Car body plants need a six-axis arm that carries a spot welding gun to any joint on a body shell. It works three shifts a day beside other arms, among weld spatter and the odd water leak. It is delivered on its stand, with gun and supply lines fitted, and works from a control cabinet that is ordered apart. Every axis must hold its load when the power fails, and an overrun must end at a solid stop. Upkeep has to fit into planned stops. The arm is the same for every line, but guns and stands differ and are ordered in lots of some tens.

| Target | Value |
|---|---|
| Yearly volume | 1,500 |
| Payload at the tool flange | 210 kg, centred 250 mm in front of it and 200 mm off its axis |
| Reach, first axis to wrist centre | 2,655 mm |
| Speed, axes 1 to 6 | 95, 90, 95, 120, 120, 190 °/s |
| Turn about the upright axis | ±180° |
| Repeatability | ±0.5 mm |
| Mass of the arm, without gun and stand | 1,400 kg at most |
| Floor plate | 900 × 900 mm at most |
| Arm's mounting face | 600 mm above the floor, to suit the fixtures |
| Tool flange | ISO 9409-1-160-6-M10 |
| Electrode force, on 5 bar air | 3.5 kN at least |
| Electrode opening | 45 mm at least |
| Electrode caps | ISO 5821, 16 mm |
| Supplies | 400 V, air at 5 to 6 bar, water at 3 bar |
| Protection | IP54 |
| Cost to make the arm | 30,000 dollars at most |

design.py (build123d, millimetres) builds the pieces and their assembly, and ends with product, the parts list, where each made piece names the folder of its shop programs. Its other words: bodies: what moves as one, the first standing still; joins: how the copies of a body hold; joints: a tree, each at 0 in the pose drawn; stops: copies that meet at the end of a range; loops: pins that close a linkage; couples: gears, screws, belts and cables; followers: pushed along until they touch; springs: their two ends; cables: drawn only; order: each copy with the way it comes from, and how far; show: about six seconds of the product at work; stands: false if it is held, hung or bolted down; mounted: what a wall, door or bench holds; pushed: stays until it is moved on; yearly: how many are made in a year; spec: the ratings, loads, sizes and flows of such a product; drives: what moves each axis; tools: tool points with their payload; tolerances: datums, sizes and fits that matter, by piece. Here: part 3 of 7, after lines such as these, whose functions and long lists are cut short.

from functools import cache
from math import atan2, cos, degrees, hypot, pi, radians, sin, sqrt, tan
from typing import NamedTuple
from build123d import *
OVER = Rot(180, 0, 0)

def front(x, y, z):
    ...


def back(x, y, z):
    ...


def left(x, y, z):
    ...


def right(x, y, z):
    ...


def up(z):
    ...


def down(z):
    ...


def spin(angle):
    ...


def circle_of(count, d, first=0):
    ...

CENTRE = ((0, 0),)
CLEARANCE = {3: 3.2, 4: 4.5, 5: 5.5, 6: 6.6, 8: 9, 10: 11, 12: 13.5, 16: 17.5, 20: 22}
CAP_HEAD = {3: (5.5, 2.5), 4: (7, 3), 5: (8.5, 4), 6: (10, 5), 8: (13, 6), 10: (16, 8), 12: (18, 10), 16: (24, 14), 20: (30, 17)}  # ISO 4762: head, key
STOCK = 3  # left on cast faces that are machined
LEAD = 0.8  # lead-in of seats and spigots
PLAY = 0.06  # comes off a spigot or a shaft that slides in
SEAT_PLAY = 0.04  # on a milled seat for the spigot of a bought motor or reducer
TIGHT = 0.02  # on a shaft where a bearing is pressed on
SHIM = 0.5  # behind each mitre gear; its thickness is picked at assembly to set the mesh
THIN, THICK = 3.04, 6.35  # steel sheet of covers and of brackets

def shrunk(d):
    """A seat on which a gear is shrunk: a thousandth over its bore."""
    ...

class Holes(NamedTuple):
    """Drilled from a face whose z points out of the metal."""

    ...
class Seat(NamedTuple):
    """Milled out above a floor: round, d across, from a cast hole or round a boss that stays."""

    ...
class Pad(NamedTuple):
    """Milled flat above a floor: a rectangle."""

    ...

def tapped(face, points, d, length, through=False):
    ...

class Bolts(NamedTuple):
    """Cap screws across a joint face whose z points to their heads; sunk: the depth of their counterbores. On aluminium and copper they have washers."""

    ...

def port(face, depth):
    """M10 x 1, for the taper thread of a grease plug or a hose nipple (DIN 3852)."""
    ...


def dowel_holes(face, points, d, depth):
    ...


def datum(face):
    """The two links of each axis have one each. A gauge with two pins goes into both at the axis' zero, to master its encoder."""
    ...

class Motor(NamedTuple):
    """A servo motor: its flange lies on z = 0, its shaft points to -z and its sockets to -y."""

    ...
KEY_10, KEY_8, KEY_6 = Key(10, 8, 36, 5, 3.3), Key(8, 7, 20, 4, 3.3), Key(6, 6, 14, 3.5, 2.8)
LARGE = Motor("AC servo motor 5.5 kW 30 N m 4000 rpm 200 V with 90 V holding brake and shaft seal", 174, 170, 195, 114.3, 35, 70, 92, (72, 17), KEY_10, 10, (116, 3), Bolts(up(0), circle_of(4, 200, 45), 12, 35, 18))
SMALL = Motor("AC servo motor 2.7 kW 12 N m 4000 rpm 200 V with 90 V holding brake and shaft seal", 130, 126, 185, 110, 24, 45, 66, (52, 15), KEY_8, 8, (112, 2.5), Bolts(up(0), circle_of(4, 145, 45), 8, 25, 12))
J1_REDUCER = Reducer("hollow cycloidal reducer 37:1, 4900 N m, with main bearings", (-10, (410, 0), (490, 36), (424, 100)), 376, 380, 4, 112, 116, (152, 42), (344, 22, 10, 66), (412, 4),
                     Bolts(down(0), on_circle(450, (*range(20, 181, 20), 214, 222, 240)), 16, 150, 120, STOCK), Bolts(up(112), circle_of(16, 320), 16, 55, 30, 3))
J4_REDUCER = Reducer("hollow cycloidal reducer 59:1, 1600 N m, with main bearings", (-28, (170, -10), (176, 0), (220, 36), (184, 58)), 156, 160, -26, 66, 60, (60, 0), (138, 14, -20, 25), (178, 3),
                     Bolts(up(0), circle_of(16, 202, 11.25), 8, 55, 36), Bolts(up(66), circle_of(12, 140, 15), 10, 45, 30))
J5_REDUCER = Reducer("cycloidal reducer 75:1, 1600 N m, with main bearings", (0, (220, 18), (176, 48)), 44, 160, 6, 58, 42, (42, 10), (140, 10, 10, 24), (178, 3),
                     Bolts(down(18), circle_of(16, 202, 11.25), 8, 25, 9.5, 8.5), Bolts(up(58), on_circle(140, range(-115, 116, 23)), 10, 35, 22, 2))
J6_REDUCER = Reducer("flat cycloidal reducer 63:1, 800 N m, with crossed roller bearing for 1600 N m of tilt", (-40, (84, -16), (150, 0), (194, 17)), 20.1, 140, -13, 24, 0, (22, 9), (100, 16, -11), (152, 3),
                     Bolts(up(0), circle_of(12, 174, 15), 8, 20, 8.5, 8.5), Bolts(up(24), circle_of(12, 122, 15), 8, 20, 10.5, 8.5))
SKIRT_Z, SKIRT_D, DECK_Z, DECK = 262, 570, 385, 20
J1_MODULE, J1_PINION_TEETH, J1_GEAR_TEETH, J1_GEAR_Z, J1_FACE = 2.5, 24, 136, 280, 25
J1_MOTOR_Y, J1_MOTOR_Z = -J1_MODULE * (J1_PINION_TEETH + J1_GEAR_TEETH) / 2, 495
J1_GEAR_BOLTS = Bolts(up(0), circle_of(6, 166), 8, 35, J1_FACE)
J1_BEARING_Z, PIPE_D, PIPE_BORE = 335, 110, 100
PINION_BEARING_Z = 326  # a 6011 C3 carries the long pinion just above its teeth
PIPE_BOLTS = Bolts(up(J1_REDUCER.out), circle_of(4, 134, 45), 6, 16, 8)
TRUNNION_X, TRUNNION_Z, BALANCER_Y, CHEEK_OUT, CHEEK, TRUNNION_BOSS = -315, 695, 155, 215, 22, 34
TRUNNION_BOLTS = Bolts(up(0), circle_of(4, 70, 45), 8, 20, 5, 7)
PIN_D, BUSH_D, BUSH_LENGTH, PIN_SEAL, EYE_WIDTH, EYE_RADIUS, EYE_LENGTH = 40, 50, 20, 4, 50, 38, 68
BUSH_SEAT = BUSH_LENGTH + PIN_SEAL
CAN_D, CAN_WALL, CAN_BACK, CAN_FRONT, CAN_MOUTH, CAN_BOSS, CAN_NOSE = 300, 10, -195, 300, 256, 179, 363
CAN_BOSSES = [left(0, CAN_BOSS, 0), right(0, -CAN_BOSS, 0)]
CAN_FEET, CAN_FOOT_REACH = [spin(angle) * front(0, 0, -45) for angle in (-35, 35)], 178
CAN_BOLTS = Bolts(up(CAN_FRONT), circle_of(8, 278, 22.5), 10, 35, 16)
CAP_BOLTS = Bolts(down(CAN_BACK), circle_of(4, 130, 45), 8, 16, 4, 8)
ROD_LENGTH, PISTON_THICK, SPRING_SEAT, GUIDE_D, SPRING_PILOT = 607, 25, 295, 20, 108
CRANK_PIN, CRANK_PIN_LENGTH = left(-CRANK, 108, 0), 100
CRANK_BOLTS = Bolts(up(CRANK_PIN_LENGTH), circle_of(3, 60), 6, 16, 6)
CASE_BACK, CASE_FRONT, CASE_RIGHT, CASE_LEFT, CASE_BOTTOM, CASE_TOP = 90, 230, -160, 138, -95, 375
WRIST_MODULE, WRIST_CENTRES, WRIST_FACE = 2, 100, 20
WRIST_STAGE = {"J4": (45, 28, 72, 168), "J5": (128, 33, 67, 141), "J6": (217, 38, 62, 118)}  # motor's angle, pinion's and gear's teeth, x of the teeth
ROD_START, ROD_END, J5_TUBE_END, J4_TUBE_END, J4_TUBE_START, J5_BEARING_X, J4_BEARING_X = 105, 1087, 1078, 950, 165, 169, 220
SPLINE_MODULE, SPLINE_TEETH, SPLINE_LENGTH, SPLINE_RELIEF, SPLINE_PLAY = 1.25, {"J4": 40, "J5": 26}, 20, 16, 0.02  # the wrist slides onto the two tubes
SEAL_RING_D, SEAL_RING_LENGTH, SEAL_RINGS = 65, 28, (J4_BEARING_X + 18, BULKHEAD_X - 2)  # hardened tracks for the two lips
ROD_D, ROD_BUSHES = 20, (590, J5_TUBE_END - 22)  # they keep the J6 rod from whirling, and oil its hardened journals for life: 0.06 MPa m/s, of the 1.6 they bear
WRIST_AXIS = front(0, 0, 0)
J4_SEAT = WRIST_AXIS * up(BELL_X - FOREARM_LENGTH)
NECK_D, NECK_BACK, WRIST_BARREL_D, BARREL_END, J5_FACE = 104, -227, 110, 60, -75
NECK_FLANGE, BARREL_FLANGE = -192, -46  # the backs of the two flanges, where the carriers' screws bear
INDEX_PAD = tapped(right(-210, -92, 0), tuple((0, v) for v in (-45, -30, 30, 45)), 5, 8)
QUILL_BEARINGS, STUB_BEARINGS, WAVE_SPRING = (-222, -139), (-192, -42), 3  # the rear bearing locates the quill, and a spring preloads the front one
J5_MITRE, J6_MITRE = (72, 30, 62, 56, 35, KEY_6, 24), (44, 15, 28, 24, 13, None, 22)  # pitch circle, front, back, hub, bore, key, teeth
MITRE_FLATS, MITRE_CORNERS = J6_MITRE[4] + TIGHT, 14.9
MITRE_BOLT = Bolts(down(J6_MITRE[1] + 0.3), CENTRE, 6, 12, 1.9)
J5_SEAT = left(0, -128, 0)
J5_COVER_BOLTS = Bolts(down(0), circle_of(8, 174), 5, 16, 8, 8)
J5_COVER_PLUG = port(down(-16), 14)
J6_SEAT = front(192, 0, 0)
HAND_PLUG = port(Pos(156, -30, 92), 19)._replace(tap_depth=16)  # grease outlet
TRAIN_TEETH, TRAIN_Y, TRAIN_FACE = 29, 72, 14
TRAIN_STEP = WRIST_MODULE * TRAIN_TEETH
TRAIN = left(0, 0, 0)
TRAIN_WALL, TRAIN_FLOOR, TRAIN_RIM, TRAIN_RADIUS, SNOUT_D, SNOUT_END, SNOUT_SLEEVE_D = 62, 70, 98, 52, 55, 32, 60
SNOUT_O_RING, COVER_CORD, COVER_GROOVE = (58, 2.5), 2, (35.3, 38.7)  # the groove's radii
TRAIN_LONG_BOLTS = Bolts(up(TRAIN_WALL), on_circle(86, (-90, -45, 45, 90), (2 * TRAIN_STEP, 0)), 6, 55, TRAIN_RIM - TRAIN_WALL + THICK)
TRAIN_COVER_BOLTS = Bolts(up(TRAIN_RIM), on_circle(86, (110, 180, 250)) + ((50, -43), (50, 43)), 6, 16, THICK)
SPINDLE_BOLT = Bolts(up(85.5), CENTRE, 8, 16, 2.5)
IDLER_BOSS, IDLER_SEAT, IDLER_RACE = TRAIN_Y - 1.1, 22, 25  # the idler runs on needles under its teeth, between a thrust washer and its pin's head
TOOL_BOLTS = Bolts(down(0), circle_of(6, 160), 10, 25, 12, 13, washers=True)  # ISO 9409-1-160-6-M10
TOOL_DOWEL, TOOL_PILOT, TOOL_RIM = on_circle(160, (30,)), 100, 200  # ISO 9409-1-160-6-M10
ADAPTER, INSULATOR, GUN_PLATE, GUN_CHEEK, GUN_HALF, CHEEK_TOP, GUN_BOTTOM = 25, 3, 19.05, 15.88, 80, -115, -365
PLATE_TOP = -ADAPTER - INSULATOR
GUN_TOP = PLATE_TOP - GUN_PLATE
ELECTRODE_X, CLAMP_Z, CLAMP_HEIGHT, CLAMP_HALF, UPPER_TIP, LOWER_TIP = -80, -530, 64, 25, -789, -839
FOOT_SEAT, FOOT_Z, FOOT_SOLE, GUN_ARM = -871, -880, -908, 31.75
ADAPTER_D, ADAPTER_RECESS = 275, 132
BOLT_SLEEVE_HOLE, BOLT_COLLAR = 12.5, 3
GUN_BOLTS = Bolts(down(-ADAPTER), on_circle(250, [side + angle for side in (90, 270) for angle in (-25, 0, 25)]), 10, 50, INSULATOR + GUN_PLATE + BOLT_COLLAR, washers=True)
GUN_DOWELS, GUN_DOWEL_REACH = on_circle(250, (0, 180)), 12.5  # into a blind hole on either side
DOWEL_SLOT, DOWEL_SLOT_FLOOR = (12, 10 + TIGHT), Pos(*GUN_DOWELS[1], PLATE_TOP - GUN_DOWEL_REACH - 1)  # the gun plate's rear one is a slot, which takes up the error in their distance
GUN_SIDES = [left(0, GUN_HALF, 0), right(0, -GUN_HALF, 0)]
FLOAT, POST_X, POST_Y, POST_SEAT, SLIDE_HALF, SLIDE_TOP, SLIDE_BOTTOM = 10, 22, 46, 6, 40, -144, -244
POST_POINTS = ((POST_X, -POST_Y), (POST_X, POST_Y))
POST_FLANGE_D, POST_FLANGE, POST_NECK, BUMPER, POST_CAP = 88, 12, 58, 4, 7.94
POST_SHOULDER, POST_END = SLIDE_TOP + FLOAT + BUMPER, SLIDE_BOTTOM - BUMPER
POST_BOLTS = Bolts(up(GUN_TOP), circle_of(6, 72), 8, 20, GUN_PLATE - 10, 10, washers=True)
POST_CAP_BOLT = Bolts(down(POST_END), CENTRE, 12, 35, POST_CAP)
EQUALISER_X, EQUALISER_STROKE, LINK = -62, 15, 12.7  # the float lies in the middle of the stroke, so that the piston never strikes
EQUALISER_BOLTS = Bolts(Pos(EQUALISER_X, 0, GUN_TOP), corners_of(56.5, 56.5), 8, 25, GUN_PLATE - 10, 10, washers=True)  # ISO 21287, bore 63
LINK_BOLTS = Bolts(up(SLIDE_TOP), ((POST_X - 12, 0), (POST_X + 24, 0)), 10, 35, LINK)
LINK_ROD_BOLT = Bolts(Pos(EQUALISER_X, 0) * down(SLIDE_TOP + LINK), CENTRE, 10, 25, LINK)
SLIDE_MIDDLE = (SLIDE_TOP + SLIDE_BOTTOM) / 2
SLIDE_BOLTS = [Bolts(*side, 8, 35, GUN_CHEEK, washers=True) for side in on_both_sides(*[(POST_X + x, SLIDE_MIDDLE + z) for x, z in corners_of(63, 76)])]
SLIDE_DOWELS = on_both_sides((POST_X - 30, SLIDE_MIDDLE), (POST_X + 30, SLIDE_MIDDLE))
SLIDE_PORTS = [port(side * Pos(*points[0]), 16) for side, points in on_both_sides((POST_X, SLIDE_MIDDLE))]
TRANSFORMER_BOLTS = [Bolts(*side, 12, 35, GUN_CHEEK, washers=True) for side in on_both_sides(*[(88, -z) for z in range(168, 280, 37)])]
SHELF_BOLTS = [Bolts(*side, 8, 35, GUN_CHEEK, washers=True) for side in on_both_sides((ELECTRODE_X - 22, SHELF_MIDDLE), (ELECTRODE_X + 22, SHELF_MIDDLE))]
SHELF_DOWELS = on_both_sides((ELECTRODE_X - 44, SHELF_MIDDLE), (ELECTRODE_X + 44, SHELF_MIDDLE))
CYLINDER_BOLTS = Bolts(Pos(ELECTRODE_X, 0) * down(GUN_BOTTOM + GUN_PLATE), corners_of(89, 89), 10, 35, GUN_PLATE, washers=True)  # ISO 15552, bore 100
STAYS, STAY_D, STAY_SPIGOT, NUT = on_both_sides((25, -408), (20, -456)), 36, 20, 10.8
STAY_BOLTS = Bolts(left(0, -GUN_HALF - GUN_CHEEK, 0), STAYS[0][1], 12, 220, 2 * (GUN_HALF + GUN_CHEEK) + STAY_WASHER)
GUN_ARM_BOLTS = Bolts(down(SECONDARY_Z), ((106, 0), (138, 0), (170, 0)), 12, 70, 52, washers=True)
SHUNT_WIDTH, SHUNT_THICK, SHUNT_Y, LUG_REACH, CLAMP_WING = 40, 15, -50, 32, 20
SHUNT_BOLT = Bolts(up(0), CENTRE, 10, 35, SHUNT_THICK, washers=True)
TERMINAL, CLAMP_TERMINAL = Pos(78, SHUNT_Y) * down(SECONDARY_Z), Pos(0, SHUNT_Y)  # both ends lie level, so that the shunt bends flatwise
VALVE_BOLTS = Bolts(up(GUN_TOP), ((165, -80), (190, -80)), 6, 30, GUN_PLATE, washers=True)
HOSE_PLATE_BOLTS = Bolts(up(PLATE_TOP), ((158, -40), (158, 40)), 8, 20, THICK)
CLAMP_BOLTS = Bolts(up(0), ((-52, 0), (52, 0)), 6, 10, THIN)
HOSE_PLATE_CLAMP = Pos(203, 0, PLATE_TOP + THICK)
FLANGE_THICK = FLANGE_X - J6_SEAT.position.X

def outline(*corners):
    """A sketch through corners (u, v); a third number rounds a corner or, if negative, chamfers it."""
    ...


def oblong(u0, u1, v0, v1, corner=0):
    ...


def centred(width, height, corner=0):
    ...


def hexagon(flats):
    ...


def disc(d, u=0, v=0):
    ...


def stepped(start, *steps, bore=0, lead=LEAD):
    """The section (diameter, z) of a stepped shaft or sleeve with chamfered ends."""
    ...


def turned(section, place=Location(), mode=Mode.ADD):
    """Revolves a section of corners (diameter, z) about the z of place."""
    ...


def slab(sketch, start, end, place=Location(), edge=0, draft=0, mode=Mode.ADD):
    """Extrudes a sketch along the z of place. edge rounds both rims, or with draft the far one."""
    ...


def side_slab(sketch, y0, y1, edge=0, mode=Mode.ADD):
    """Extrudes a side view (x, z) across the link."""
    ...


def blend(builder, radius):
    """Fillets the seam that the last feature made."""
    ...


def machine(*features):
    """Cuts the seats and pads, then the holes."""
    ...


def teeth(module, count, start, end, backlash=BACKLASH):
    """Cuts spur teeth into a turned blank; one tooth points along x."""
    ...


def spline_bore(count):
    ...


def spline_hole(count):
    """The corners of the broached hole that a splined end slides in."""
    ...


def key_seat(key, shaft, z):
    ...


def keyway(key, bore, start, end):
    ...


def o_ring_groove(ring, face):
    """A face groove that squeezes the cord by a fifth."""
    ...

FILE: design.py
@cache
def wrist_skin():
    with BuildPart() as skin:
        turned([(0, NECK_BACK - STOCK), (180, NECK_BACK - STOCK), (178, NECK_FLANGE + STOCK, 4), (NECK_D, NECK_FLANGE + STOCK, 7), (NECK_D, 0), (0, 0)], WRIST_AXIS)
        slab(centred(24, 108, 4), -24, 0, INDEX_PAD.face, edge=1.5, draft=2)
        turned([(0, J5_FACE - STOCK), (178, J5_FACE - STOCK), (176, BARREL_FLANGE, 4), (WRIST_BARREL_D, BARREL_FLANGE, 5), (WRIST_BARREL_D, BARREL_END + STOCK), (0, BARREL_END + STOCK)], TRAIN)
    return skin.part


@cache
def wrist_room():
    with BuildPart() as room:
        slab(disc(80), NECK_BACK - 20, 0, WRIST_AXIS)
        turned([(0, J5_FACE - 20), (82, J5_FACE - 20), (82, 41, 4), (66, 41), (66, BARREL_END + 20), (0, BARREL_END + 20)], TRAIN)
    return room.part


WRIST_BACK = [Seat(WRIST_AXIS * down(NECK_BACK), 186, STOCK, 80), Seat(J4_SEAT * down(J4_REDUCER.out), J4_REDUCER.carrier + SEAT_PLAY, 5, 80, fit=True), Seat(WRIST_AXIS * down(QUILL_BEARINGS[1] + 19 + WAVE_SPRING), 85, 102 + WAVE_SPRING, 80, fit=True)]
WRIST_FLANGE = Seat(WRIST_AXIS * up(NECK_FLANGE), 186, 8, boss=120)
WRIST_RIGHT = [Seat(TRAIN * down(J5_FACE), 184, STOCK, 82), Seat(J5_SEAT * down(J5_REDUCER.out), J5_REDUCER.carrier + SEAT_PLAY, 5, 82, fit=True)]
WRIST_LEFT = [Seat(TRAIN * up(BARREL_END), WRIST_BARREL_D + 6, STOCK, 66), Seat(TRAIN * up(BARREL_END - 16), 72, 16, 66, fit=True)]
WRIST_SPOT_FACES, J5_CARRIER_HOLES = J5_REDUCER.carrier_bolts.on(J5_SEAT).holes()
WRIST_HOLES = [*J4_REDUCER.carrier_bolts.on(J4_SEAT).holes(), J5_CARRIER_HOLES, INDEX_PAD, datum(Pos(-208, 0, 90)), datum(Pos(0, -62, 89))]


def make_wrist_body():
    with BuildPart() as wrist:
        add(wrist_skin())
        add(wrist_room(), mode=Mode.SUBTRACT)
        machine(*WRIST_BACK, WRIST_FLANGE, *WRIST_RIGHT, *WRIST_LEFT, WRIST_SPOT_FACES, *WRIST_HOLES)
    return wrist.part


LOWER_SPINDLE = TRAIN * Pos(2 * TRAIN_STEP, 0)
J5_RING = J5_SEAT * J5_REDUCER.case_bolts.face


@cache
def hand_skin():
    """The tilting housing: a ring on the J5 reducer, and a roofed block that clears the neck at 125 degrees."""
    with BuildPart() as skin:
        side_slab(outline((93, -30, 10), (138, -92, 20), (186, -92), (186, 92), (138, 92, 20), (93, 30, 10)), -104, TRAIN_WALL - 3, edge=6)
        side_slab(outline((0, -70), (90, -70, 60), (150, -90, 30), (180, -90), (180, 90), (150, 90, 30), (90, 70, 60), (0, 70)), -108, -81, edge=5)
        turned([(0, -32), (224, -32, 5), (226, STOCK), (0, STOCK)], J5_RING * spin(180))
        turned([(0, -22), (196, -22, 4), (198, STOCK), (0, STOCK)], J6_SEAT)
        slab(disc(72), -36, TRAIN_WALL - 1, LOWER_SPINDLE, edge=5)
        slab(outline((-35, -14, 10), (-8, -52, 10), (50, -52, 25), (50, 52, 25), (-8, 52, 10), (-35, 14, 10)), TRAIN_WALL - 8, TRAIN_WALL + STOCK, LOWER_SPINDLE)
    return skin.part


@cache
def hand_room():
    with BuildPart() as room:
        slab(disc(50), -26, TRAIN_WALL + 20, LOWER_SPINDLE)
        turned(stepped(-76, (52, -44), (90, -17.5), (144, 20), lead=0), J6_SEAT)
        slab(disc(170), -36, 20, J5_RING)
        side_slab(outline((105, -26, 8), (144, -79, 12), (168, -79, 8), (168, 79, 8), (144, 79, 12), (105, 26, 8)), -78, 26, edge=6)
    return room.part


HAND_RIGHT = [Seat(J5_RING, 232, STOCK, 170), Seat(J5_RING * up(-33), J5_REDUCER.spigot + SEAT_PLAY, 33, 170, fit=True)]
HAND_LEFT = [Pad(LOWER_SPINDLE * up(TRAIN_WALL), 106, 110), Seat(LOWER_SPINDLE * up(SNOUT_END - 2), SNOUT_D, TRAIN_WALL - SNOUT_END + 2, 50, fit=True)]
HAND_FRONT = [Seat(J6_SEAT, 204, STOCK, 144), Seat(J6_SEAT * up(-16.5), J6_REDUCER.spigot + SEAT_PLAY, 16.5, 144, fit=True)]
HAND_HOLES = [J5_REDUCER.case_bolts.on(J5_SEAT).taps(), J6_REDUCER.case_bolts.on(J6_SEAT).taps(), TRAIN_LONG_BOLTS.on(TRAIN).taps()]
HAND_DATUMS = [datum(Pos(0, -95, 113)), datum(Pos(182, 0, 99))]


def make_tilting_housing():
    with BuildPart() as hand:
        add(hand_skin())
        add(hand_room(), mode=Mode.SUBTRACT)
        machine(*HAND_RIGHT, *HAND_LEFT, *HAND_FRONT, *HAND_HOLES, *HAND_DATUMS, HAND_PLUG)
        o_ring_groove(SNOUT_O_RING, LOWER_SPINDLE * down(TRAIN_WALL))
    return hand.part


def train_oval(radius):
    return oblong(-radius, 2 * TRAIN_STEP + radius, -radius, radius, radius)


@cache
def gear_case_skin():
    with BuildPart() as skin:
        slab(train_oval(TRAIN_RADIUS), TRAIN_WALL - STOCK, TRAIN_RIM + STOCK)
        for x in (0, 2 * TRAIN_STEP):
            slab(disc(SNOUT_D + 2 * STOCK, x), SNOUT_END - STOCK, TRAIN_WALL)
    return skin.part


@cache
def gear_case_room():
    with BuildPart() as room:
        slab(train_oval(33), TRAIN_FLOOR, TRAIN_RIM + 20, edge=2)
        slab(disc(44, TRAIN_STEP), TRAIN_FLOOR, IDLER_BOSS + STOCK, mode=Mode.SUBTRACT)
        for x in (0, 2 * TRAIN_STEP):
            slab(disc(36, x), SNOUT_END - 20, TRAIN_FLOOR + 5)
    return room.part


COVER_GROOVE_FLOOR = TRAIN_RIM - 0.8 * COVER_CORD
GEAR_CASE_INSIDE = [Pad(Pos(TRAIN_STEP, 0, TRAIN_RIM), 230, 114), *[Seat(Pos(x, 0, TRAIN_FLOOR - 12.1), 42, 12.1, 36, fit=True) for x in (0, 2 * TRAIN_STEP)],
                    Seat(Pos(TRAIN_STEP, 0, IDLER_BOSS), 50, STOCK), Seat(Pos(TRAIN_STEP, 0, IDLER_BOSS - 13), IDLER_SEAT, 13, fit=True)]

GEAR_CASE_SNOUTS = [cut for x in (0, 2 * TRAIN_STEP) for cut in (
    Seat(Pos(x, 0) * down(SNOUT_END), SNOUT_D + 12, STOCK, 36), Seat(Pos(x, 0) * down(SNOUT_END + 12), 42, 12, 36, fit=True),
    Seat(Pos(x, 0) * down(TRAIN_WALL), 96, TRAIN_WALL - SNOUT_END, boss=SNOUT_D - PLAY * bool(x), fit=True))]
GEAR_CASE_FACE = [Seat(Pos(x, 0) * down(TRAIN_WALL), 160, STOCK, boss=90) for x in (0, 2 * TRAIN_STEP)]
GEAR_CASE_HOLES = [*TRAIN_LONG_BOLTS._replace(grip=TRAIN_RIM - TRAIN_WALL).holes(), TRAIN_COVER_BOLTS.taps()]


def make_gear_case():
    with BuildPart() as case:
        add(gear_case_skin())
        add(gear_case_room(), mode=Mode.SUBTRACT)
        machine(*GEAR_CASE_INSIDE, *GEAR_CASE_SNOUTS, *GEAR_CASE_FACE, *GEAR_CASE_HOLES)
        slab(train_oval(COVER_GROOVE[1]) - train_oval(COVER_GROOVE[0]), COVER_GROOVE_FLOOR, TRAIN_RIM, mode=Mode.SUBTRACT)
    return case.part


@cache
def can_skin():
    with BuildPart() as skin:
        turned([(0, CAN_BACK - 4), (168, CAN_BACK - 2), (172, CAN_BACK + 2), (CAN_D, CAN_BACK + 5, 55), (CAN_D, CAN_FRONT + 2), (0, CAN_FRONT + 6)])
        for face in CAN_BOSSES:
            turned([(0, -40), (100, -40), (88, STOCK), (0, STOCK)], face)
            blend(skin, 8)
        for foot in CAN_FEET:
            turned([(0, 140), (44, 140), (28, CAN_FOOT_REACH, 3), (0, CAN_FOOT_REACH)], foot)
    return skin.part


@cache
def can_room():
    bore = CAN_D - 2 * CAN_WALL
    with BuildPart() as room:
        turned([(0, CAN_BACK - 52), (94, CAN_BACK - 50), (94, CAN_BACK + 18), (156, CAN_BACK + 18, 10), (186, CAN_BACK + 2.5 + CAN_WALL, 10), (bore, CAN_BACK + 5 + CAN_WALL, 45),
                (bore, CAN_FRONT - 60, 20), (CAN_MOUTH - 2 * STOCK, CAN_FRONT - 36), (CAN_MOUTH - 2 * STOCK, CAN_FRONT + 60), (0, CAN_FRONT + 64)])
        for foot in CAN_FEET:  # hollow, so that they freeze with the wall
            turned([(0, 135), (26, 135), (12, CAN_FOOT_REACH - CAN_WALL, 4), (0, CAN_FOOT_REACH - CAN_WALL)], foot)
    return room.part


CAN_OPEN_END = [Seat(up(CAN_FRONT), CAN_D + 6, STOCK, 250), Seat(up(CAN_FRONT - 44), CAN_MOUTH, 44, 250, fit=True)]
CAN_BACK_END = [Seat(down(CAN_BACK), 180, 4, 94), Seat(down(CAN_BACK + 19), 100, 19, 94, fit=True)]
CAN_BOSS_SEATS = [[Seat(face, 96, STOCK), Seat(face * up(-BUSH_SEAT), BUSH_D, BUSH_SEAT, fit=True)] for face in CAN_BOSSES]
CAN_HOLES = [CAN_BOLTS.taps(), CAP_BOLTS.taps(18)]


def make_balancer_can():
    with BuildPart() as can:
        add(can_skin())
        add(can_room(), mode=Mode.SUBTRACT)
        machine(*CAN_OPEN_END, *CAN_BACK_END, *CAN_BOSS_SEATS[0], *CAN_BOSS_SEATS[1], *CAN_HOLES)
    return can.part


# ================================================================ turned pieces: sections are (diameter, z)
def gear_tip(module, count):
    return module * (count + 2)


J1_GEAR_TIP = gear_tip(J1_MODULE, J1_GEAR_TEETH)
J1_GEAR_SEAT = J1_BEARING_Z - J1_GEAR_Z
CENTRE_GEAR = [(126, 0, -LEAD), (J1_GEAR_TIP, 0, -LEAD), (J1_GEAR_TIP, J1_FACE, -LEAD), (138, J1_FACE, 2), (138, J1_GEAR_SEAT), (130 + TIGHT, J1_GEAR_SEAT), (130 + TIGHT, J1_GEAR_SEAT + 18, -LEAD), (116, J1_GEAR_SEAT + 18, -LEAD), (116, 5), (126, 5)]


def make_centre_gear():
    with BuildPart() as gear:
        turned(CENTRE_GEAR)
        machine(*J1_GEAR_BOLTS.holes())
        teeth(J1_MODULE, J1_GEAR_TEETH, 0, J1_FACE)
    return gear.part


class Pinion(NamedTuple):
    """On a motor's shaft, with a key and a draw bolt; z as on the motor."""

    motor: Motor
    module: float
    count: int
    start: float
    end: float
    hub: float
    bolt: Bolts
    journal: float = 0  # where a bearing begins

    @property
    def section(self):
        tip, floor, hole = gear_tip(self.module, self.count), -self.motor.shaft_length, CLEARANCE[self.bolt.d]
        head, sink = floor - self.bolt.grip, CAP_HEAD[self.bolt.d][0] + 4
        nose = [(hole, head), (sink, head), (sink, self.start)] if head > self.start else [(hole, head), (30, head, -LEAD), (30, self.start, 1.5)]
        z = self.journal
        journal = [(self.hub, z - 4), (62, z - 4), (62, z), (55 + TIGHT, z), (55 + TIGHT, z + 19, -LEAD), (self.hub, z + 19)] if z else []
        return [*nose, (tip, self.start, -LEAD), (tip, self.end, 0 if z else -LEAD), (self.hub, self.end, 0 if z else 2), *journal,
                (self.hub, -8, -LEAD), (self.motor.shaft, -8, -LEAD), (self.motor.shaft, floor), (hole, floor)]


PINION = {"J1": Pinion(LARGE, J1_MODULE, J1_PINION_TEETH, J1_GEAR_Z - J1_MOTOR_Z, J1_GEAR_Z + J1_FACE + 3 - J1_MOTOR_Z, 52, LARGE.draw_bolt(70, 50), PINION_BEARING_Z - J1_MOTOR_Z),
          **{axis: Pinion(SMALL, WRIST_MODULE, stage[1], CASE_BACK - stage[3] - WRIST_FACE, CASE_BACK - stage[3], 42, SMALL.draw_bolt(25, 10)) for axis, stage in WRIST_STAGE.items()}}


def motor_pinion(p):
    with BuildPart() as pinion:
        turned(p.section)
        keyway(p.motor.key, p.motor.shaft, 6 - p.motor.shaft_length, -8)
        teeth(p.module, p.count, p.start, p.end)
    return pinion.part


def make_j1_pinion():
    return motor_pinion(PINION["J1"])


def make_j4_pinion():
    return motor_pinion(PINION["J4"])


def make_j5_pinion():
    return motor_pinion(PINION["J5"])


def make_j6_pinion():
    return motor_pinion(PINION["J6"])


class Gear(NamedTuple):
    """A keyed spur gear of the wrist drive; its hub bears on a bearing's inner ring."""

    count: int
    start: float
    end: float
    bore: float
    hub: float
    hub_z: float
    key_z: float

    @property
    def section(self):
        tip = gear_tip(WRIST_MODULE, self.count)
        plain, hubbed = (self.start, self.end) if self.hub_z > self.end else (self.end, self.start)
        return [(self.bore, plain, -0.5), (tip, plain, -LEAD), (tip, hubbed, -LEAD), (self.hub, hubbed, 1), (self.hub, self.hub_z), (self.bore, self.hub_z, -0.5)]


def shaft_gear(axis, bore, hub, hub_z, key_z):
    return Gear(WRIST_STAGE[axis][2], WRIST_STAGE[axis][3], WRIST_STAGE[axis][3] + WRIST_FACE, bore, hub, hub_z, key_z)


GEAR = {"J4": shaft_gear("J4", 54, 66, J4_BEARING_X, 195), "J5": shaft_gear("J5", 34, 38.5, J5_BEARING_X, 151), "J6": shaft_gear("J6", 18, 20, 115, 128),
        "train": Gear(TRAIN_TEETH, TRAIN_Y, TRAIN_Y + TRAIN_FACE, 20, 27, TRAIN_FLOOR, 77.5)}


def keyed_gear(g):
    with BuildPart() as gear:
        turned(g.section)
        keyway(KEY_6, g.bore, min(g.start, g.hub_z), max(g.end, g.hub_z))
        teeth(WRIST_MODULE, g.count, g.start, g.end)
    return gear.part


def make_j4_gear():
    return keyed_gear(GEAR["J4"])


def make_j5_gear():
    return keyed_gear(GEAR["J5"])


def make_j6_gear():
    return keyed_gear(GEAR["J6"])


def make_train_gear():
    return keyed_gear(GEAR["train"])


IDLER_GEAR = stepped(TRAIN_Y, (gear_tip(WRIST_MODULE, TRAIN_TEETH), TRAIN_Y + TRAIN_FACE), bore=32)
IDLER_PIN = stepped(TRAIN_WALL + 0.5, (IDLER_SEAT + 2 * TIGHT, IDLER_BOSS), (IDLER_RACE, TRAIN_Y + TRAIN_FACE + 0.1), (40, TRAIN_Y + TRAIN_FACE + 4), (12, TRAIN_RIM - 0.3), lead=0.5)  # the cover keeps it in


def make_idler_gear():
    with BuildPart() as gear:
        turned(IDLER_GEAR)
        teeth(WRIST_MODULE, TRAIN_TEETH, TRAIN_Y, TRAIN_Y + TRAIN_FACE)
    return gear.part


def make_idler_pin():
    with BuildPart() as pin:
        turned(IDLER_PIN)
    return pin.part


def splined_end(end, relief, tip):
    return (relief, end - SPLINE_LENGTH), (tip, end)


def cut_spline(axis, end):
    teeth(SPLINE_MODULE, SPLINE_TEETH[axis], end - SPLINE_LENGTH, end, SPLINE_PLAY)


SPLINE_ROOM = SPLINE_LENGTH + SPLINE_RELIEF
J4_TUBE = [(42, J5_BEARING_X + 7), (47, J5_BEARING_X + 7), (47, J4_TUBE_START, -0.5),
           *stepped(J4_TUBE_START, (53, J5_BEARING_X + 13), (shrunk(GEAR["J4"].bore), J4_BEARING_X), (55 + TIGHT, SEAL_RINGS[0] + SEAL_RING_LENGTH), (60, SEAL_RINGS[1]),
                    (55 + TIGHT, J4_TUBE_END - SPLINE_ROOM), *splined_end(J4_TUBE_END, 46, 52), bore=42)[1:]]
RING_GROOVE, STUB_RING_GROOVE = (48.2, 1.6), (29, 1.3)  # for the snap rings
J5_TUBE = stepped(GEAR["J5"].start, (shrunk(GEAR["J5"].bore), J5_BEARING_X), (35 + TIGHT / 2, J5_BEARING_X + 7), (38, J5_TUBE_END - SPLINE_ROOM), *splined_end(J5_TUBE_END, 29, 35), bore=24)
J6_ROD = stepped(ROD_START, (15 + TIGHT / 2, ROD_START + 9), (shrunk(GEAR["J6"].bore), GEAR["J6"].end), (ROD_D - PLAY, ROD_END))
QUILL_BORE, QUILL_BORE_END, STUB_SEAT, CUP_SEAT = spline_bore(SPLINE_TEETH["J5"]), STUB_BEARINGS[0] - 4, 28 - TIGHT / 2, 24
QUILL = [(QUILL_BORE, QUILL_BEARINGS[0], -LEAD),
         *stepped(QUILL_BEARINGS[0], (45 + TIGHT, QUILL_BEARINGS[0] + 19), (52, QUILL_BEARINGS[1]), (45 + TIGHT, QUILL_BEARINGS[1] + 20), (44, -J5_MITRE[2] - SHIM), (35 + 2 * TIGHT, -J5_MITRE[1]))[1:-1],
         (CUP_SEAT, -J5_MITRE[1], -0.5), (CUP_SEAT, STUB_BEARINGS[1]), (22, STUB_BEARINGS[1]), (22, STUB_BEARINGS[0] + 7), (STUB_SEAT, STUB_BEARINGS[0] + 7), (STUB_SEAT, QUILL_BORE_END, -0.5), (QUILL_BORE, QUILL_BORE_END)]
HEXAGON, HEXAGON_LENGTH, HEXAGON_LEAD = 12, 17, 1.5  # couples rod and stub shaft
MITRE_END, MITRE_SHOULDER = MITRE_BOLT.face.position.Z, J6_MITRE[2] + SHIM
STUB_END, STUB_RACE = STUB_BEARINGS[0] - HEXAGON_LENGTH, 18
STUB = [(0, STUB_END), (15 + TIGHT / 2, STUB_END, -HEXAGON_LEAD - 0.3), *stepped(STUB_END, (15 + TIGHT / 2, STUB_BEARINGS[0] + 7), (STUB_RACE, -MITRE_SHOULDER), (MITRE_CORNERS, -MITRE_END), lead=0.5)[2:]]
SPINDLE = stepped(MITRE_END, (MITRE_CORNERS, MITRE_SHOULDER), (25, SNOUT_END), (20 + TIGHT / 2, SPINDLE_BOLT.face.position.Z), lead=0.5)
SPINDLE_SPACER = stepped(SNOUT_END + 12, (25, TRAIN_FLOOR - 12), bore=20.1, lead=0.3)  # the end screw's force passes from inner ring to inner ring
MITRE_KEY_Z = 50
KEYS = {"J4 tube": ((KEY_6, GEAR["J4"].bore, GEAR["J4"].key_z),), "J5 tube": ((KEY_6, GEAR["J5"].bore, GEAR["J5"].key_z),), "J6 rod": ((KEY_6, 18, GEAR["J6"].key_z),),
        "quill": ((KEY_6, 35, -MITRE_KEY_Z),), "J5 input": ((KEY_6, 35, MITRE_KEY_Z),), "spindle": ((KEY_6, 20, GEAR["train"].key_z),)}  # key, shaft, z
ROD_SOCKET = Holes(up(ROD_END), CENTRE, HEXAGON, HEXAGON_LENGTH + 7)
ROD_LEAD_IN = Holes(ROD_SOCKET.face, CENTRE, HEXAGON + 2 * HEXAGON_LEAD, 0.5)


def make_j4_tube():
    with BuildPart() as tube:
        turned(J4_TUBE)
        slab(disc(RING_GROOVE[0]), J5_BEARING_X - RING_GROOVE[1], J5_BEARING_X, mode=Mode.SUBTRACT)
        key_seat(*KEYS["J4 tube"][0])
        cut_spline("J4", J4_TUBE_END)
    return tube.part


def make_j5_tube():
    with BuildPart() as tube:
        turned(J5_TUBE)
        key_seat(*KEYS["J5 tube"][0])
        cut_spline("J5", J5_TUBE_END)
    return tube.part


def make_j6_rod():
    with BuildPart() as rod:
        turned(J6_ROD)
        key_seat(*KEYS["J6 rod"][0])
        machine(ROD_SOCKET, ROD_LEAD_IN)
        slab(hexagon(HEXAGON + 0.05), ROD_END - HEXAGON_LENGTH, ROD_END, mode=Mode.SUBTRACT)
    return rod.part


def make_quill():
    with BuildPart() as quill:
        turned(QUILL)
        key_seat(*KEYS["quill"][0])
        slab(outline(*spline_hole(SPLINE_TEETH["J5"])), QUILL_BEARINGS[0], QUILL_BEARINGS[0] + SPLINE_LENGTH + 1, mode=Mode.SUBTRACT)
        slab(disc(STUB_RING_GROOVE[0]), STUB_BEARINGS[0] - STUB_RING_GROOVE[1], STUB_BEARINGS[0], mode=Mode.SUBTRACT)
    return quill.part


def mitre_seat(place=Location()):
    """Cuts the hexagon and the end thread for a J6 mitre."""
    slab(disc(20) - hexagon(MITRE_FLATS), MITRE_END, MITRE_SHOULDER, place, mode=Mode.SUBTRACT)
    machine(MITRE_BOLT.on(place).taps())


def make_stub_shaft():
    with BuildPart() as stub:
        turned(STUB)
        mitre_seat(OVER)
        slab(disc(20) - hexagon(HEXAGON), STUB_END, STUB_BEARINGS[0], mode=Mode.SUBTRACT)
    return stub.part


def make_cross_spindle():
    with BuildPart() as spindle:
        turned(SPINDLE)
        mitre_seat()
        key_seat(*KEYS["spindle"][0])
        machine(SPINDLE_BOLT.taps())
    return spindle.part


def make_spindle_spacer():
    with BuildPart() as spacer:
        turned(SPINDLE_SPACER)
    return spacer.part


SNOUT_SLEEVE = stepped(BARREL_END - 6.8, (SNOUT_SLEEVE_D, TRAIN_WALL), bore=SNOUT_D - 0.05, lead=0.6)  # the wrist seal's hardened track


def make_snout_sleeve():
    with BuildPart() as sleeve:
        turned(SNOUT_SLEEVE)
    return sleeve.part


CABLE_PIPE = stepped(SKIRT_Z - DECK_Z - 3, (PIPE_D, J1_REDUCER.out - 6), (J1_REDUCER.bore - PLAY, J1_REDUCER.out), (150, J1_REDUCER.out + PIPE_BOLTS.grip), bore=PIPE_BORE, lead=1.5)
J5_COVER = [(0, -16), (187, -16, 2), (187, 0), (150 - PLAY, 0), (150 - PLAY, 1.5, -0.5), (140, 1.5), (140, -6), (0, -6)]
FLANGE_BACK = J6_REDUCER.out - 5
TOOL_FLANGE = [(0, J6_REDUCER.out), (J6_REDUCER.carrier, J6_REDUCER.out), (J6_REDUCER.carrier, FLANGE_BACK, -LEAD), (TOOL_RIM, FLANGE_BACK, -LEAD), (TOOL_RIM, FLANGE_THICK, -1), (TOOL_PILOT, FLANGE_THICK, -LEAD), (TOOL_PILOT, FLANGE_THICK - 8), (0, FLANGE_THICK - 8)]
FLANGE_HOLES = [*J6_REDUCER.carrier_bolts.holes(), tapped(up(FLANGE_THICK), TOOL_BOLTS.points, 10, 15), Holes(up(FLANGE_THICK), TOOL_DOWEL, 10, 14, reamed=True)]
FLANGE_DATUM = datum(front(TOOL_RIM / 2, 0, FLANGE_THICK - 12))


def make_cable_pipe():
    with BuildPart() as pipe:
        turned(CABLE_PIPE)
        machine(*PIPE_BOLTS.holes())
    return pipe.part


def make_j5_cover():
    with BuildPart() as cover:
        turned(J5_COVER)
        machine(*J5_COVER_BOLTS.holes(), J5_COVER_PLUG)
    return cover.part


def make_tool_flange():
    with BuildPart() as flange:
        turned(TOOL_FLANGE)
        machine(*FLANGE_HOLES, FLANGE_DATUM)
    return flange.part


# ---------------------------------------------------------------- balancer
RUNNING = PIN_D - 0.06
# The bores are finished E6 (ISO 4379). Pressing in closes them by 0.03 to 0.05, which leaves 0.06 to 0.08 of play.
BUSH = stepped(0, (BUSH_D + 0.06, BUSH_LENGTH), bore=PIN_D + 0.05)
GREASE_GROOVES = (PIN_D + 2, 4)  # two along the bush, clear of the load: across both, and wide
GUIDE_BUSH = stepped(0, (26.05, 25), bore=GUIDE_D + 0.04, lead=0.5)
TRUNNION_PLAY = 0.5  # at the tip of each pin, since the springs' pull draws the cheeks together
TRUNNION_PIN = stepped(CAN_BOSS - BUSH_SEAT + TRUNNION_PLAY - CHEEK_OUT, (RUNNING, 0), (94, TRUNNION_BOLTS.grip + TRUNNION_BOLTS.sunk), lead=1)
TRUNNION_PORT = port(up(TRUNNION_PIN[-1][1]), 73)  # through to the bush's inner end
CRANK_PIN_SECTION = stepped(0.5, (RUNNING, CRANK_PIN_LENGTH), (76, CRANK_PIN_LENGTH + CRANK_BOLTS.grip), lead=1)
EYE_MIDDLE = BALANCER_Y - CRANK_PIN.position.Y
CRANK_PORT = port(up(CRANK_PIN_SECTION[-1][1]), CRANK_PIN_SECTION[-1][1] - EYE_MIDDLE + 3)
CRANK_CROSS_HOLE = Holes(back(-PIN_D / 2, 0, EYE_MIDDLE), CENTRE, 4, PIN_D / 2)  # comes out between the eye's two bushes
COVER_TAIL = SPRING_SEAT - 15
COVER_HOLLOW = [(64, COVER_TAIL), (68, COVER_TAIL + 40, 4), (92, COVER_TAIL + 38, 4), (96, COVER_TAIL)]
COVER_CONE = [(254, CAN_FRONT + CAN_BOLTS.grip), (120, CAN_NOSE - 28, 20), (84, CAN_NOSE)]
CAN_COVER = [(BUSH_D, COVER_TAIL, -LEAD), *COVER_HOLLOW, (SPRING_PILOT, COVER_TAIL, -2), (SPRING_PILOT, SPRING_SEAT), (CAN_MOUTH - 2 * PLAY, SPRING_SEAT, -LEAD), (CAN_MOUTH - 2 * PLAY, CAN_FRONT), (CAN_D, CAN_FRONT), (CAN_D, CAN_FRONT + CAN_BOLTS.grip), *COVER_CONE,
             (BUSH_D, CAN_NOSE, -LEAD), (BUSH_D, CAN_NOSE - BUSH_SEAT), (44, CAN_NOSE - BUSH_SEAT), (44, COVER_TAIL + BUSH_LENGTH), (BUSH_D, COVER_TAIL + BUSH_LENGTH)]
COVER_PORT = port(Pos(51, 0, CAN_NOSE - 14) * Rot(0, 57, 0), 39)  # to the room between the rod's two bushes
CAP_INSIDE = CAN_BACK + 16
CAN_CAP = stepped(CAN_BACK - 12, (160, CAN_BACK), (100 - PLAY, CAP_INSIDE), lead=2)
GUIDE_TAP = tapped(up(CAP_INSIDE), CENTRE, 12, 16)
GUIDE_BAR = stepped(CAP_INSIDE - 14, (12, CAP_INSIDE - 4), (9.5, CAP_INSIDE), (GUIDE_D - 0.06, 32), lead=1.2)
PISTON_HUB = PISTON_THICK + 18
PISTON_TAP = tapped(up(PISTON_HUB), CENTRE, 36, PISTON_HUB, True)
PISTON = [(PISTON_TAP.d, 0), (90, 0), (252, 12), (252, PISTON_THICK, -LEAD), (SPRING_PILOT, PISTON_THICK), (SPRING_PILOT, PISTON_HUB, -2), (PISTON_TAP.d, PISTON_HUB)]
# Under the press, two pins hold the piston while the eye is turned with 450 N m. That draws both shoulders of the rod tight with 90 kN, against a pull of 33
WRENCH_HOLES = Holes(down(0), circle_of(2, 70), 12, 12)
EYE_TAP, EYE_THREAD = tapped(back(-EYE_LENGTH, 0, 0), CENTRE, 33, 50, True), 40
ROD_HEAD, ROD_SHOULDER = -ROD_LENGTH, PISTON_HUB - ROD_LENGTH
UNDERCUT, UNDERCUT_DEPTH, UNDERCUT_RADIUS = 7, 1.5, 1.2  # DIN 76 A for a pitch of 2, with a fuller radius


def undercut(thread, shoulder, side):
    """The corners from a thread, down a slope of 30 degrees, to the foot of its shoulder."""
    root = thread - 2 * UNDERCUT_DEPTH
    return [(thread, shoulder + side * UNDERCUT), (root, shoulder + side * (UNDERCUT - UNDERCUT_DEPTH / tan(radians(30)))), (root, shoulder, UNDERCUT_RADIUS)]


BALANCER_ROD = [(0, ROD_HEAD + 212), (22, ROD_HEAD + 212), (22, ROD_HEAD + 25), (26, ROD_HEAD + 25), (26, ROD_HEAD, -0.5),
                (PISTON_TAP.tap, ROD_HEAD, -2), *undercut(PISTON_TAP.tap, ROD_SHOULDER, -1), (RUNNING, ROD_SHOULDER),
                (RUNNING, -EYE_LENGTH, -0.5), *undercut(EYE_TAP.tap, -EYE_LENGTH, 1)[::-1], (EYE_TAP.tap, EYE_THREAD - EYE_LENGTH, -2), (0, EYE_THREAD - EYE_LENGTH)]
EYE_BORE = Seat(up(-EYE_WIDTH / 2), BUSH_D, EYE_WIDTH, fit=True)


def eye_outline():
    return outline((-EYE_LENGTH, -27, 2), (-18, -EYE_RADIUS, 40), (EYE_RADIUS, -EYE_RADIUS, EYE_RADIUS), (EYE_RADIUS, EYE_RADIUS, EYE_RADIUS), (-18, EYE_RADIUS, 40), (-EYE_LENGTH, 27, 2))


def make_bush():
    with BuildPart() as bush:
        turned(BUSH)
        slab(centred(*GREASE_GROOVES), 0, BUSH_LENGTH, mode=Mode.SUBTRACT)
    return bush.part


def make_guide_bush():
    with BuildPart() as bush:
        turned(GUIDE_BUSH)
    return bush.part


def make_trunnion_pin():
    with BuildPart() as pin:
        turned(TRUNNION_PIN)
        machine(*TRUNNION_BOLTS.holes(), TRUNNION_PORT)
    return pin.part


def make_crank_pin():
    with BuildPart() as pin:
        turned(CRANK_PIN_SECTION)
        machine(*CRANK_BOLTS.holes(), CRANK_PORT, CRANK_CROSS_HOLE)
    return pin.part


def make_can_cover():
    with BuildPart() as cover:
        turned(CAN_COVER)
        machine(*CAN_BOLTS.holes(), COVER_PORT)
    return cover.part


def make_can_cap():
    with BuildPart() as cap:
        turned(CAN_CAP)
        machine(*CAP_BOLTS.holes(), GUIDE_TAP)
    return cap.part


def make_guide_bar():
    with BuildPart() as bar:
        turned(GUIDE_BAR)
    return bar.part


def make_piston():
    with BuildPart() as piston:
        turned(PISTON)
        machine(PISTON_TAP, WRENCH_HOLES)
    return piston.part


def make_balancer_rod():
    with BuildPart() as rod:
        turned(BALANCER_ROD)
    return rod.part


def make_rod_eye():
    with BuildPart() as eye:
        slab(eye_outline(), -EYE_WIDTH / 2, EYE_WIDTH / 2)
        machine(EYE_BORE, EYE_TAP)
    return eye.part


# ---------------------------------------------------------------- gun
GUN_ADAPTER = [(ADAPTER_RECESS, -ADAPTER, -LEAD), *stepped(-ADAPTER, (ADAPTER_D, 0), (TOOL_PILOT - PLAY, 6), bore=80)[1:], (80, -9), (ADAPTER_RECESS, -9)]
ADAPTER_HOLES = [*TOOL_BOLTS.holes(), dowel_holes(GUN_BOLTS.face, TOOL_DOWEL, 10, ADAPTER + 1), dowel_holes(GUN_BOLTS.face, GUN_DOWELS, 10, GUN_DOWEL_REACH + 1)]
SLIDE_POST = [(0, POST_END), (RUNNING, POST_END, -1), (RUNNING, POST_SHOULDER), (POST_NECK, POST_SHOULDER, -0.5), (POST_NECK, GUN_TOP - POST_FLANGE, 2), (POST_FLANGE_D, GUN_TOP - POST_FLANGE, -0.5),
              (POST_FLANGE_D, GUN_TOP, -0.5), (PIN_D - SEAT_PLAY, GUN_TOP), (PIN_D - SEAT_PLAY, GUN_TOP + POST_SEAT - 1, -LEAD), (0, GUN_TOP + POST_SEAT - 1)]
BUMPER_RING = stepped(0, (POST_NECK, BUMPER), bore=PIN_D - 1, lead=0.4)
BOLT_SLEEVE = stepped(0.5, (BOLT_SLEEVE_HOLE - 0.3, GUN_BOLTS.grip - BOLT_COLLAR), (24, GUN_BOLTS.grip), bore=GUN_BOLTS.d + 0.2, lead=0.3)
ARM_STAY = stepped(GUN_ARM / 2 - GUN_HALF - 8, (STAY_SPIGOT - SEAT_PLAY, GUN_ARM / 2 - GUN_HALF), (STAY_D, 0), (STAY_SPIGOT - SEAT_PLAY, 8), bore=13, lead=0.5)
CAP_LENGTH, CAP_SOCKET = 20, 8  # ISO 5821 cap, 16 x 20, taper 1:10 from 12
ELECTRODE_CAP = [(0, 0), (6, 0), (16, 5, 4), (16, CAP_LENGTH), (12, CAP_LENGTH), (11, CAP_LENGTH - 10), (0, CAP_LENGTH - 10)]


WATER_WAY, WATER_TUBE_D, HOLDER_BORE, HOLDER_THREAD = 4, 5, 8, 14
HOLDER_FLATS, HOLDER_HEXAGON, HOLDER_O_RING = 17, 8, (12, 2)
RETURN_DEPTH, TUBE_SEAT, INLET_DEPTH = 21.5, 28.5, 30.5  # under a holder's shoulder


def holder_section(length):
    """From the taper that takes the cap, at z = 0, to the thread; the shoulder carries the current, and an O-ring in the relief seals."""
    relief, end = length + 3.2, length + 4 + HOLDER_THREAD
    return [(HOLDER_BORE, 0), (11.2, 0), (12.2, CAP_SOCKET + 2), (20, CAP_SOCKET + 2, -1), (20, length), (11.8, length), (11.8, relief), (HOLDER_THREAD, relief), (HOLDER_THREAD, end, -1), (HOLDER_BORE, end)]


def holder_socket(face):
    """The O-ring's bore; the holder's thread, under which the water comes back; the water tube's seat; and the way in."""
    return [Holes(face, CENTRE, 15, 2.7), tapped(face, CENTRE, HOLDER_THREAD, 20.3)._replace(depth=RETURN_DEPTH + 1.2), Holes(face, CENTRE, WATER_TUBE_D + 0.1, TUBE_SEAT + 0.5), Holes(face, CENTRE, WATER_WAY, INLET_DEPTH + 1.5)]


UPPER_LENGTH, LOWER_LENGTH = (gap - CAP_LENGTH + CAP_SOCKET for gap in (CLAMP_Z - CLAMP_HEIGHT - UPPER_TIP, LOWER_TIP - FOOT_SEAT))
UPPER_HOLDER, LOWER_HOLDER = holder_section(UPPER_LENGTH), holder_section(LOWER_LENGTH)
CLAMP_PORTS = [port(right(0, -CLAMP_HALF, INLET_DEPTH - CLAMP_HEIGHT), 14), port(left(0, CLAMP_HALF, RETURN_DEPTH - CLAMP_HEIGHT), 14)]  # in, out
ROD_SPIGOT, CROSS_PIN = 20, dowel_holes(front(CLAMP_HALF, 0, -10), CENTRE, 8, 2 * CLAMP_HALF + 2)  # the pin keeps the clamp square on the rod
ELECTRODE_CLAMP_HOLES = [dowel_holes(up(0), CENTRE, ROD_SPIGOT, ROD_SPIGOT + 1), CROSS_PIN, SHUNT_BOLT.on(CLAMP_TERMINAL).taps(CLAMP_WING), *CLAMP_PORTS,
                         *[Holes(hole.face, CENTRE, WATER_WAY, CLAMP_HALF - short) for hole, short in zip(CLAMP_PORTS, (0, 4))], *holder_socket(down(-CLAMP_HEIGHT))]
# The fixed arm's water runs down a channel in one flank and up the other, each under a soldered strip
ARM_BACK, CHANNEL_X, CHANNEL_WIDTH, CHANNEL_DEPTH, STRIP = 62, 25, 6, 6, 1.52
CHANNELS = [(-1, -490, FOOT_SEAT - INLET_DEPTH), (1, -520, FOOT_SEAT - RETURN_DEPTH)]  # flank, z of its two ends
GUN_ARM_PORTS = [port(front(ARM_BACK, 0, top), ARM_BACK - CHANNEL_X + 3) for _, top, _ in CHANNELS]
GUN_ARM_HOLES = [*GUN_ARM_BOLTS.holes(), *GUN_ARM_PORTS, dowel_holes(left(0, GUN_ARM / 2, 0), STAY_BOLTS.points, STAY_SPIGOT, GUN_ARM + 2),
                 *[Holes((left if side > 0 else right)(x, side * (GUN_ARM / 2 - CHANNEL_DEPTH), z), CENTRE, WATER_WAY, GUN_ARM / 2 - CHANNEL_DEPTH - 3 * (side > 0)) for side, top, low in CHANNELS for x, z in ((CHANNEL_X, top), (ELECTRODE_X, low))],
                 *holder_socket(Pos(ELECTRODE_X, 0, FOOT_SEAT))]
SHELF_HOLES = [*[bolts.taps() for bolts in SHELF_BOLTS], *[dowel_holes(*side, 8, 14) for side in SHELF_DOWELS]]
SHELF_PILOT = Seat(Pos(ELECTRODE_X, 0, GUN_BOTTOM), 55 + SEAT_PLAY, GUN_PLATE, 52, fit=True)  # centres the cylinder's nose

SLIDE_BORES = [Seat(Pos(x, y, SLIDE_BOTTOM), BUSH_D, SLIDE_TOP - SLIDE_BOTTOM, fit=True) for x, y in POST_POINTS]
SLIDE_HOLES = [*[bolts.taps() for bolts in SLIDE_BOLTS], *[dowel_holes(*side, 8, 14) for side in SLIDE_DOWELS], *SLIDE_PORTS, LINK_BOLTS.taps()]
CHEEK_OUTSIDE = GUN_SIDES[0] * up(GUN_CHEEK)
CHEEK_HOLES = [*TRANSFORMER_BOLTS[0].holes(), *SHELF_BOLTS[0].holes(), *SLIDE_BOLTS[0].holes(),
               dowel_holes(CHEEK_OUTSIDE, SHELF_DOWELS[0][1] + SLIDE_DOWELS[0][1], 8, GUN_CHEEK + 2), dowel_holes(CHEEK_OUTSIDE, STAY_BOLTS.points, STAY_SPIGOT, GUN_CHEEK + 2)]
POST_SEATS = [Seat(Pos(x, y) * down(GUN_TOP + POST_SEAT), PIN_D, POST_SEAT, fit=True) for x, y in POST_POINTS]
GUN_PLATE_HOLES = [Holes(up(PLATE_TOP), GUN_BOLTS.points, BOLT_SLEEVE_HOLE, GUN_PLATE + 0.5), dowel_holes(up(PLATE_TOP), GUN_DOWELS[:1], 10, GUN_DOWEL_REACH + 1),
                   *[holes for x, y in POST_POINTS for holes in POST_BOLTS.on(Pos(x, y)).holes()], *EQUALISER_BOLTS.holes(), *VALVE_BOLTS.holes(), HOSE_PLATE_BOLTS.taps(GUN_PLATE), Holes(HOSE_PLATE_CLAMP * up(-THICK), CLAMP_BOLTS.points[:1], CLEARANCE[6], 3)]


def make_gun_adapter():
    with BuildPart() as adapter:
        turned(GUN_ADAPTER)
        machine(GUN_BOLTS.taps(ADAPTER), *ADAPTER_HOLES)
    return adapter.part


def make_insulating_disc():
    with BuildPart() as sheet:
        slab(disc(ADAPTER_D + 5), PLATE_TOP, -ADAPTER)
        machine(Holes(up(-ADAPTER), GUN_BOLTS.points + GUN_DOWELS, BOLT_SLEEVE_HOLE, INSULATOR + 1))
    return sheet.part


def gun_plate_blank():
    with BuildPart() as blank:
        slab(outline((-140, -60, 20), (-65, -140, 20), (65, -140, 20), (110, -102, 20), (202, -102, 10), (202, -58, 10), (176, -58, 10), (176, 60, 10), (140, 60, 20), (65, 140, 20), (-65, 140, 20), (-140, 60, 20)), GUN_TOP, PLATE_TOP)
    return blank.part


def dowel_slot():
    return centred(*DOWEL_SLOT, DOWEL_SLOT[1] / 2)


def make_gun_plate():
    with BuildPart() as plate:
        add(gun_plate_blank())
        machine(*POST_SEATS, *GUN_PLATE_HOLES)
        slab(dowel_slot(), 0, GUN_DOWEL_REACH + 1, DOWEL_SLOT_FLOOR, mode=Mode.SUBTRACT)
    return plate.part


def gun_cheek_blank():
    with BuildPart() as blank:
        side = outline((-135, CHEEK_TOP, 25), (110, CHEEK_TOP, 25), (110, -305, 20), (56, -335, 30), (50, -482, 25), (-8, -482, 25), (-20, GUN_BOTTOM - 8, 20), (-135, GUN_BOTTOM - 8, 10))
        side_slab(side - disc(22, POST_X, SLIDE_MIDDLE), GUN_HALF, GUN_HALF + GUN_CHEEK)
    return blank.part


def make_gun_cheek():
    with BuildPart() as cheek:
        add(gun_cheek_blank())
        machine(*CHEEK_HOLES)
    return cheek.part


def cylinder_shelf_blank():
    with BuildPart() as blank:
        slab(oblong(ELECTRODE_X - 60, ELECTRODE_X + 60, -GUN_HALF, GUN_HALF) - disc(SHELF_PILOT.hole, ELECTRODE_X), GUN_BOTTOM, GUN_BOTTOM + GUN_PLATE)
    return blank.part


def make_cylinder_shelf():
    with BuildPart() as shelf:
        add(cylinder_shelf_blank())
        machine(SHELF_PILOT, *SHELF_HOLES, *CYLINDER_BOLTS.holes())
    return shelf.part


def make_slide_post():
    with BuildPart() as post:
        turned(SLIDE_POST)
        machine(POST_BOLTS.taps(POST_FLANGE), POST_CAP_BOLT.taps())
    return post.part


def make_post_cap():
    with BuildPart() as cap:
        slab(centred(POST_NECK, POST_NECK, 24) - disc(CLEARANCE[POST_CAP_BOLT.d]), POST_END - POST_CAP, POST_END)
    return cap.part


def make_slide_block():
    with BuildPart() as block:
        slab(oblong(POST_X - SLIDE_HALF, POST_X + SLIDE_HALF, -GUN_HALF, GUN_HALF), SLIDE_BOTTOM, SLIDE_TOP)
        machine(*SLIDE_BORES, *SLIDE_HOLES)
    return block.part


def slide_link_blank():
    with BuildPart() as blank:
        slab(oblong(EQUALISER_X - 16, POST_X + SLIDE_HALF, -15, 15, 8), SLIDE_TOP, SLIDE_TOP + LINK)
    return blank.part


def make_slide_link():
    with BuildPart() as link:
        add(slide_link_blank())
        machine(*LINK_BOLTS.holes(), *LINK_ROD_BOLT.holes())
    return link.part


def make_arm_stay():
    with BuildPart() as stay:
        turned(ARM_STAY)
    return stay.part
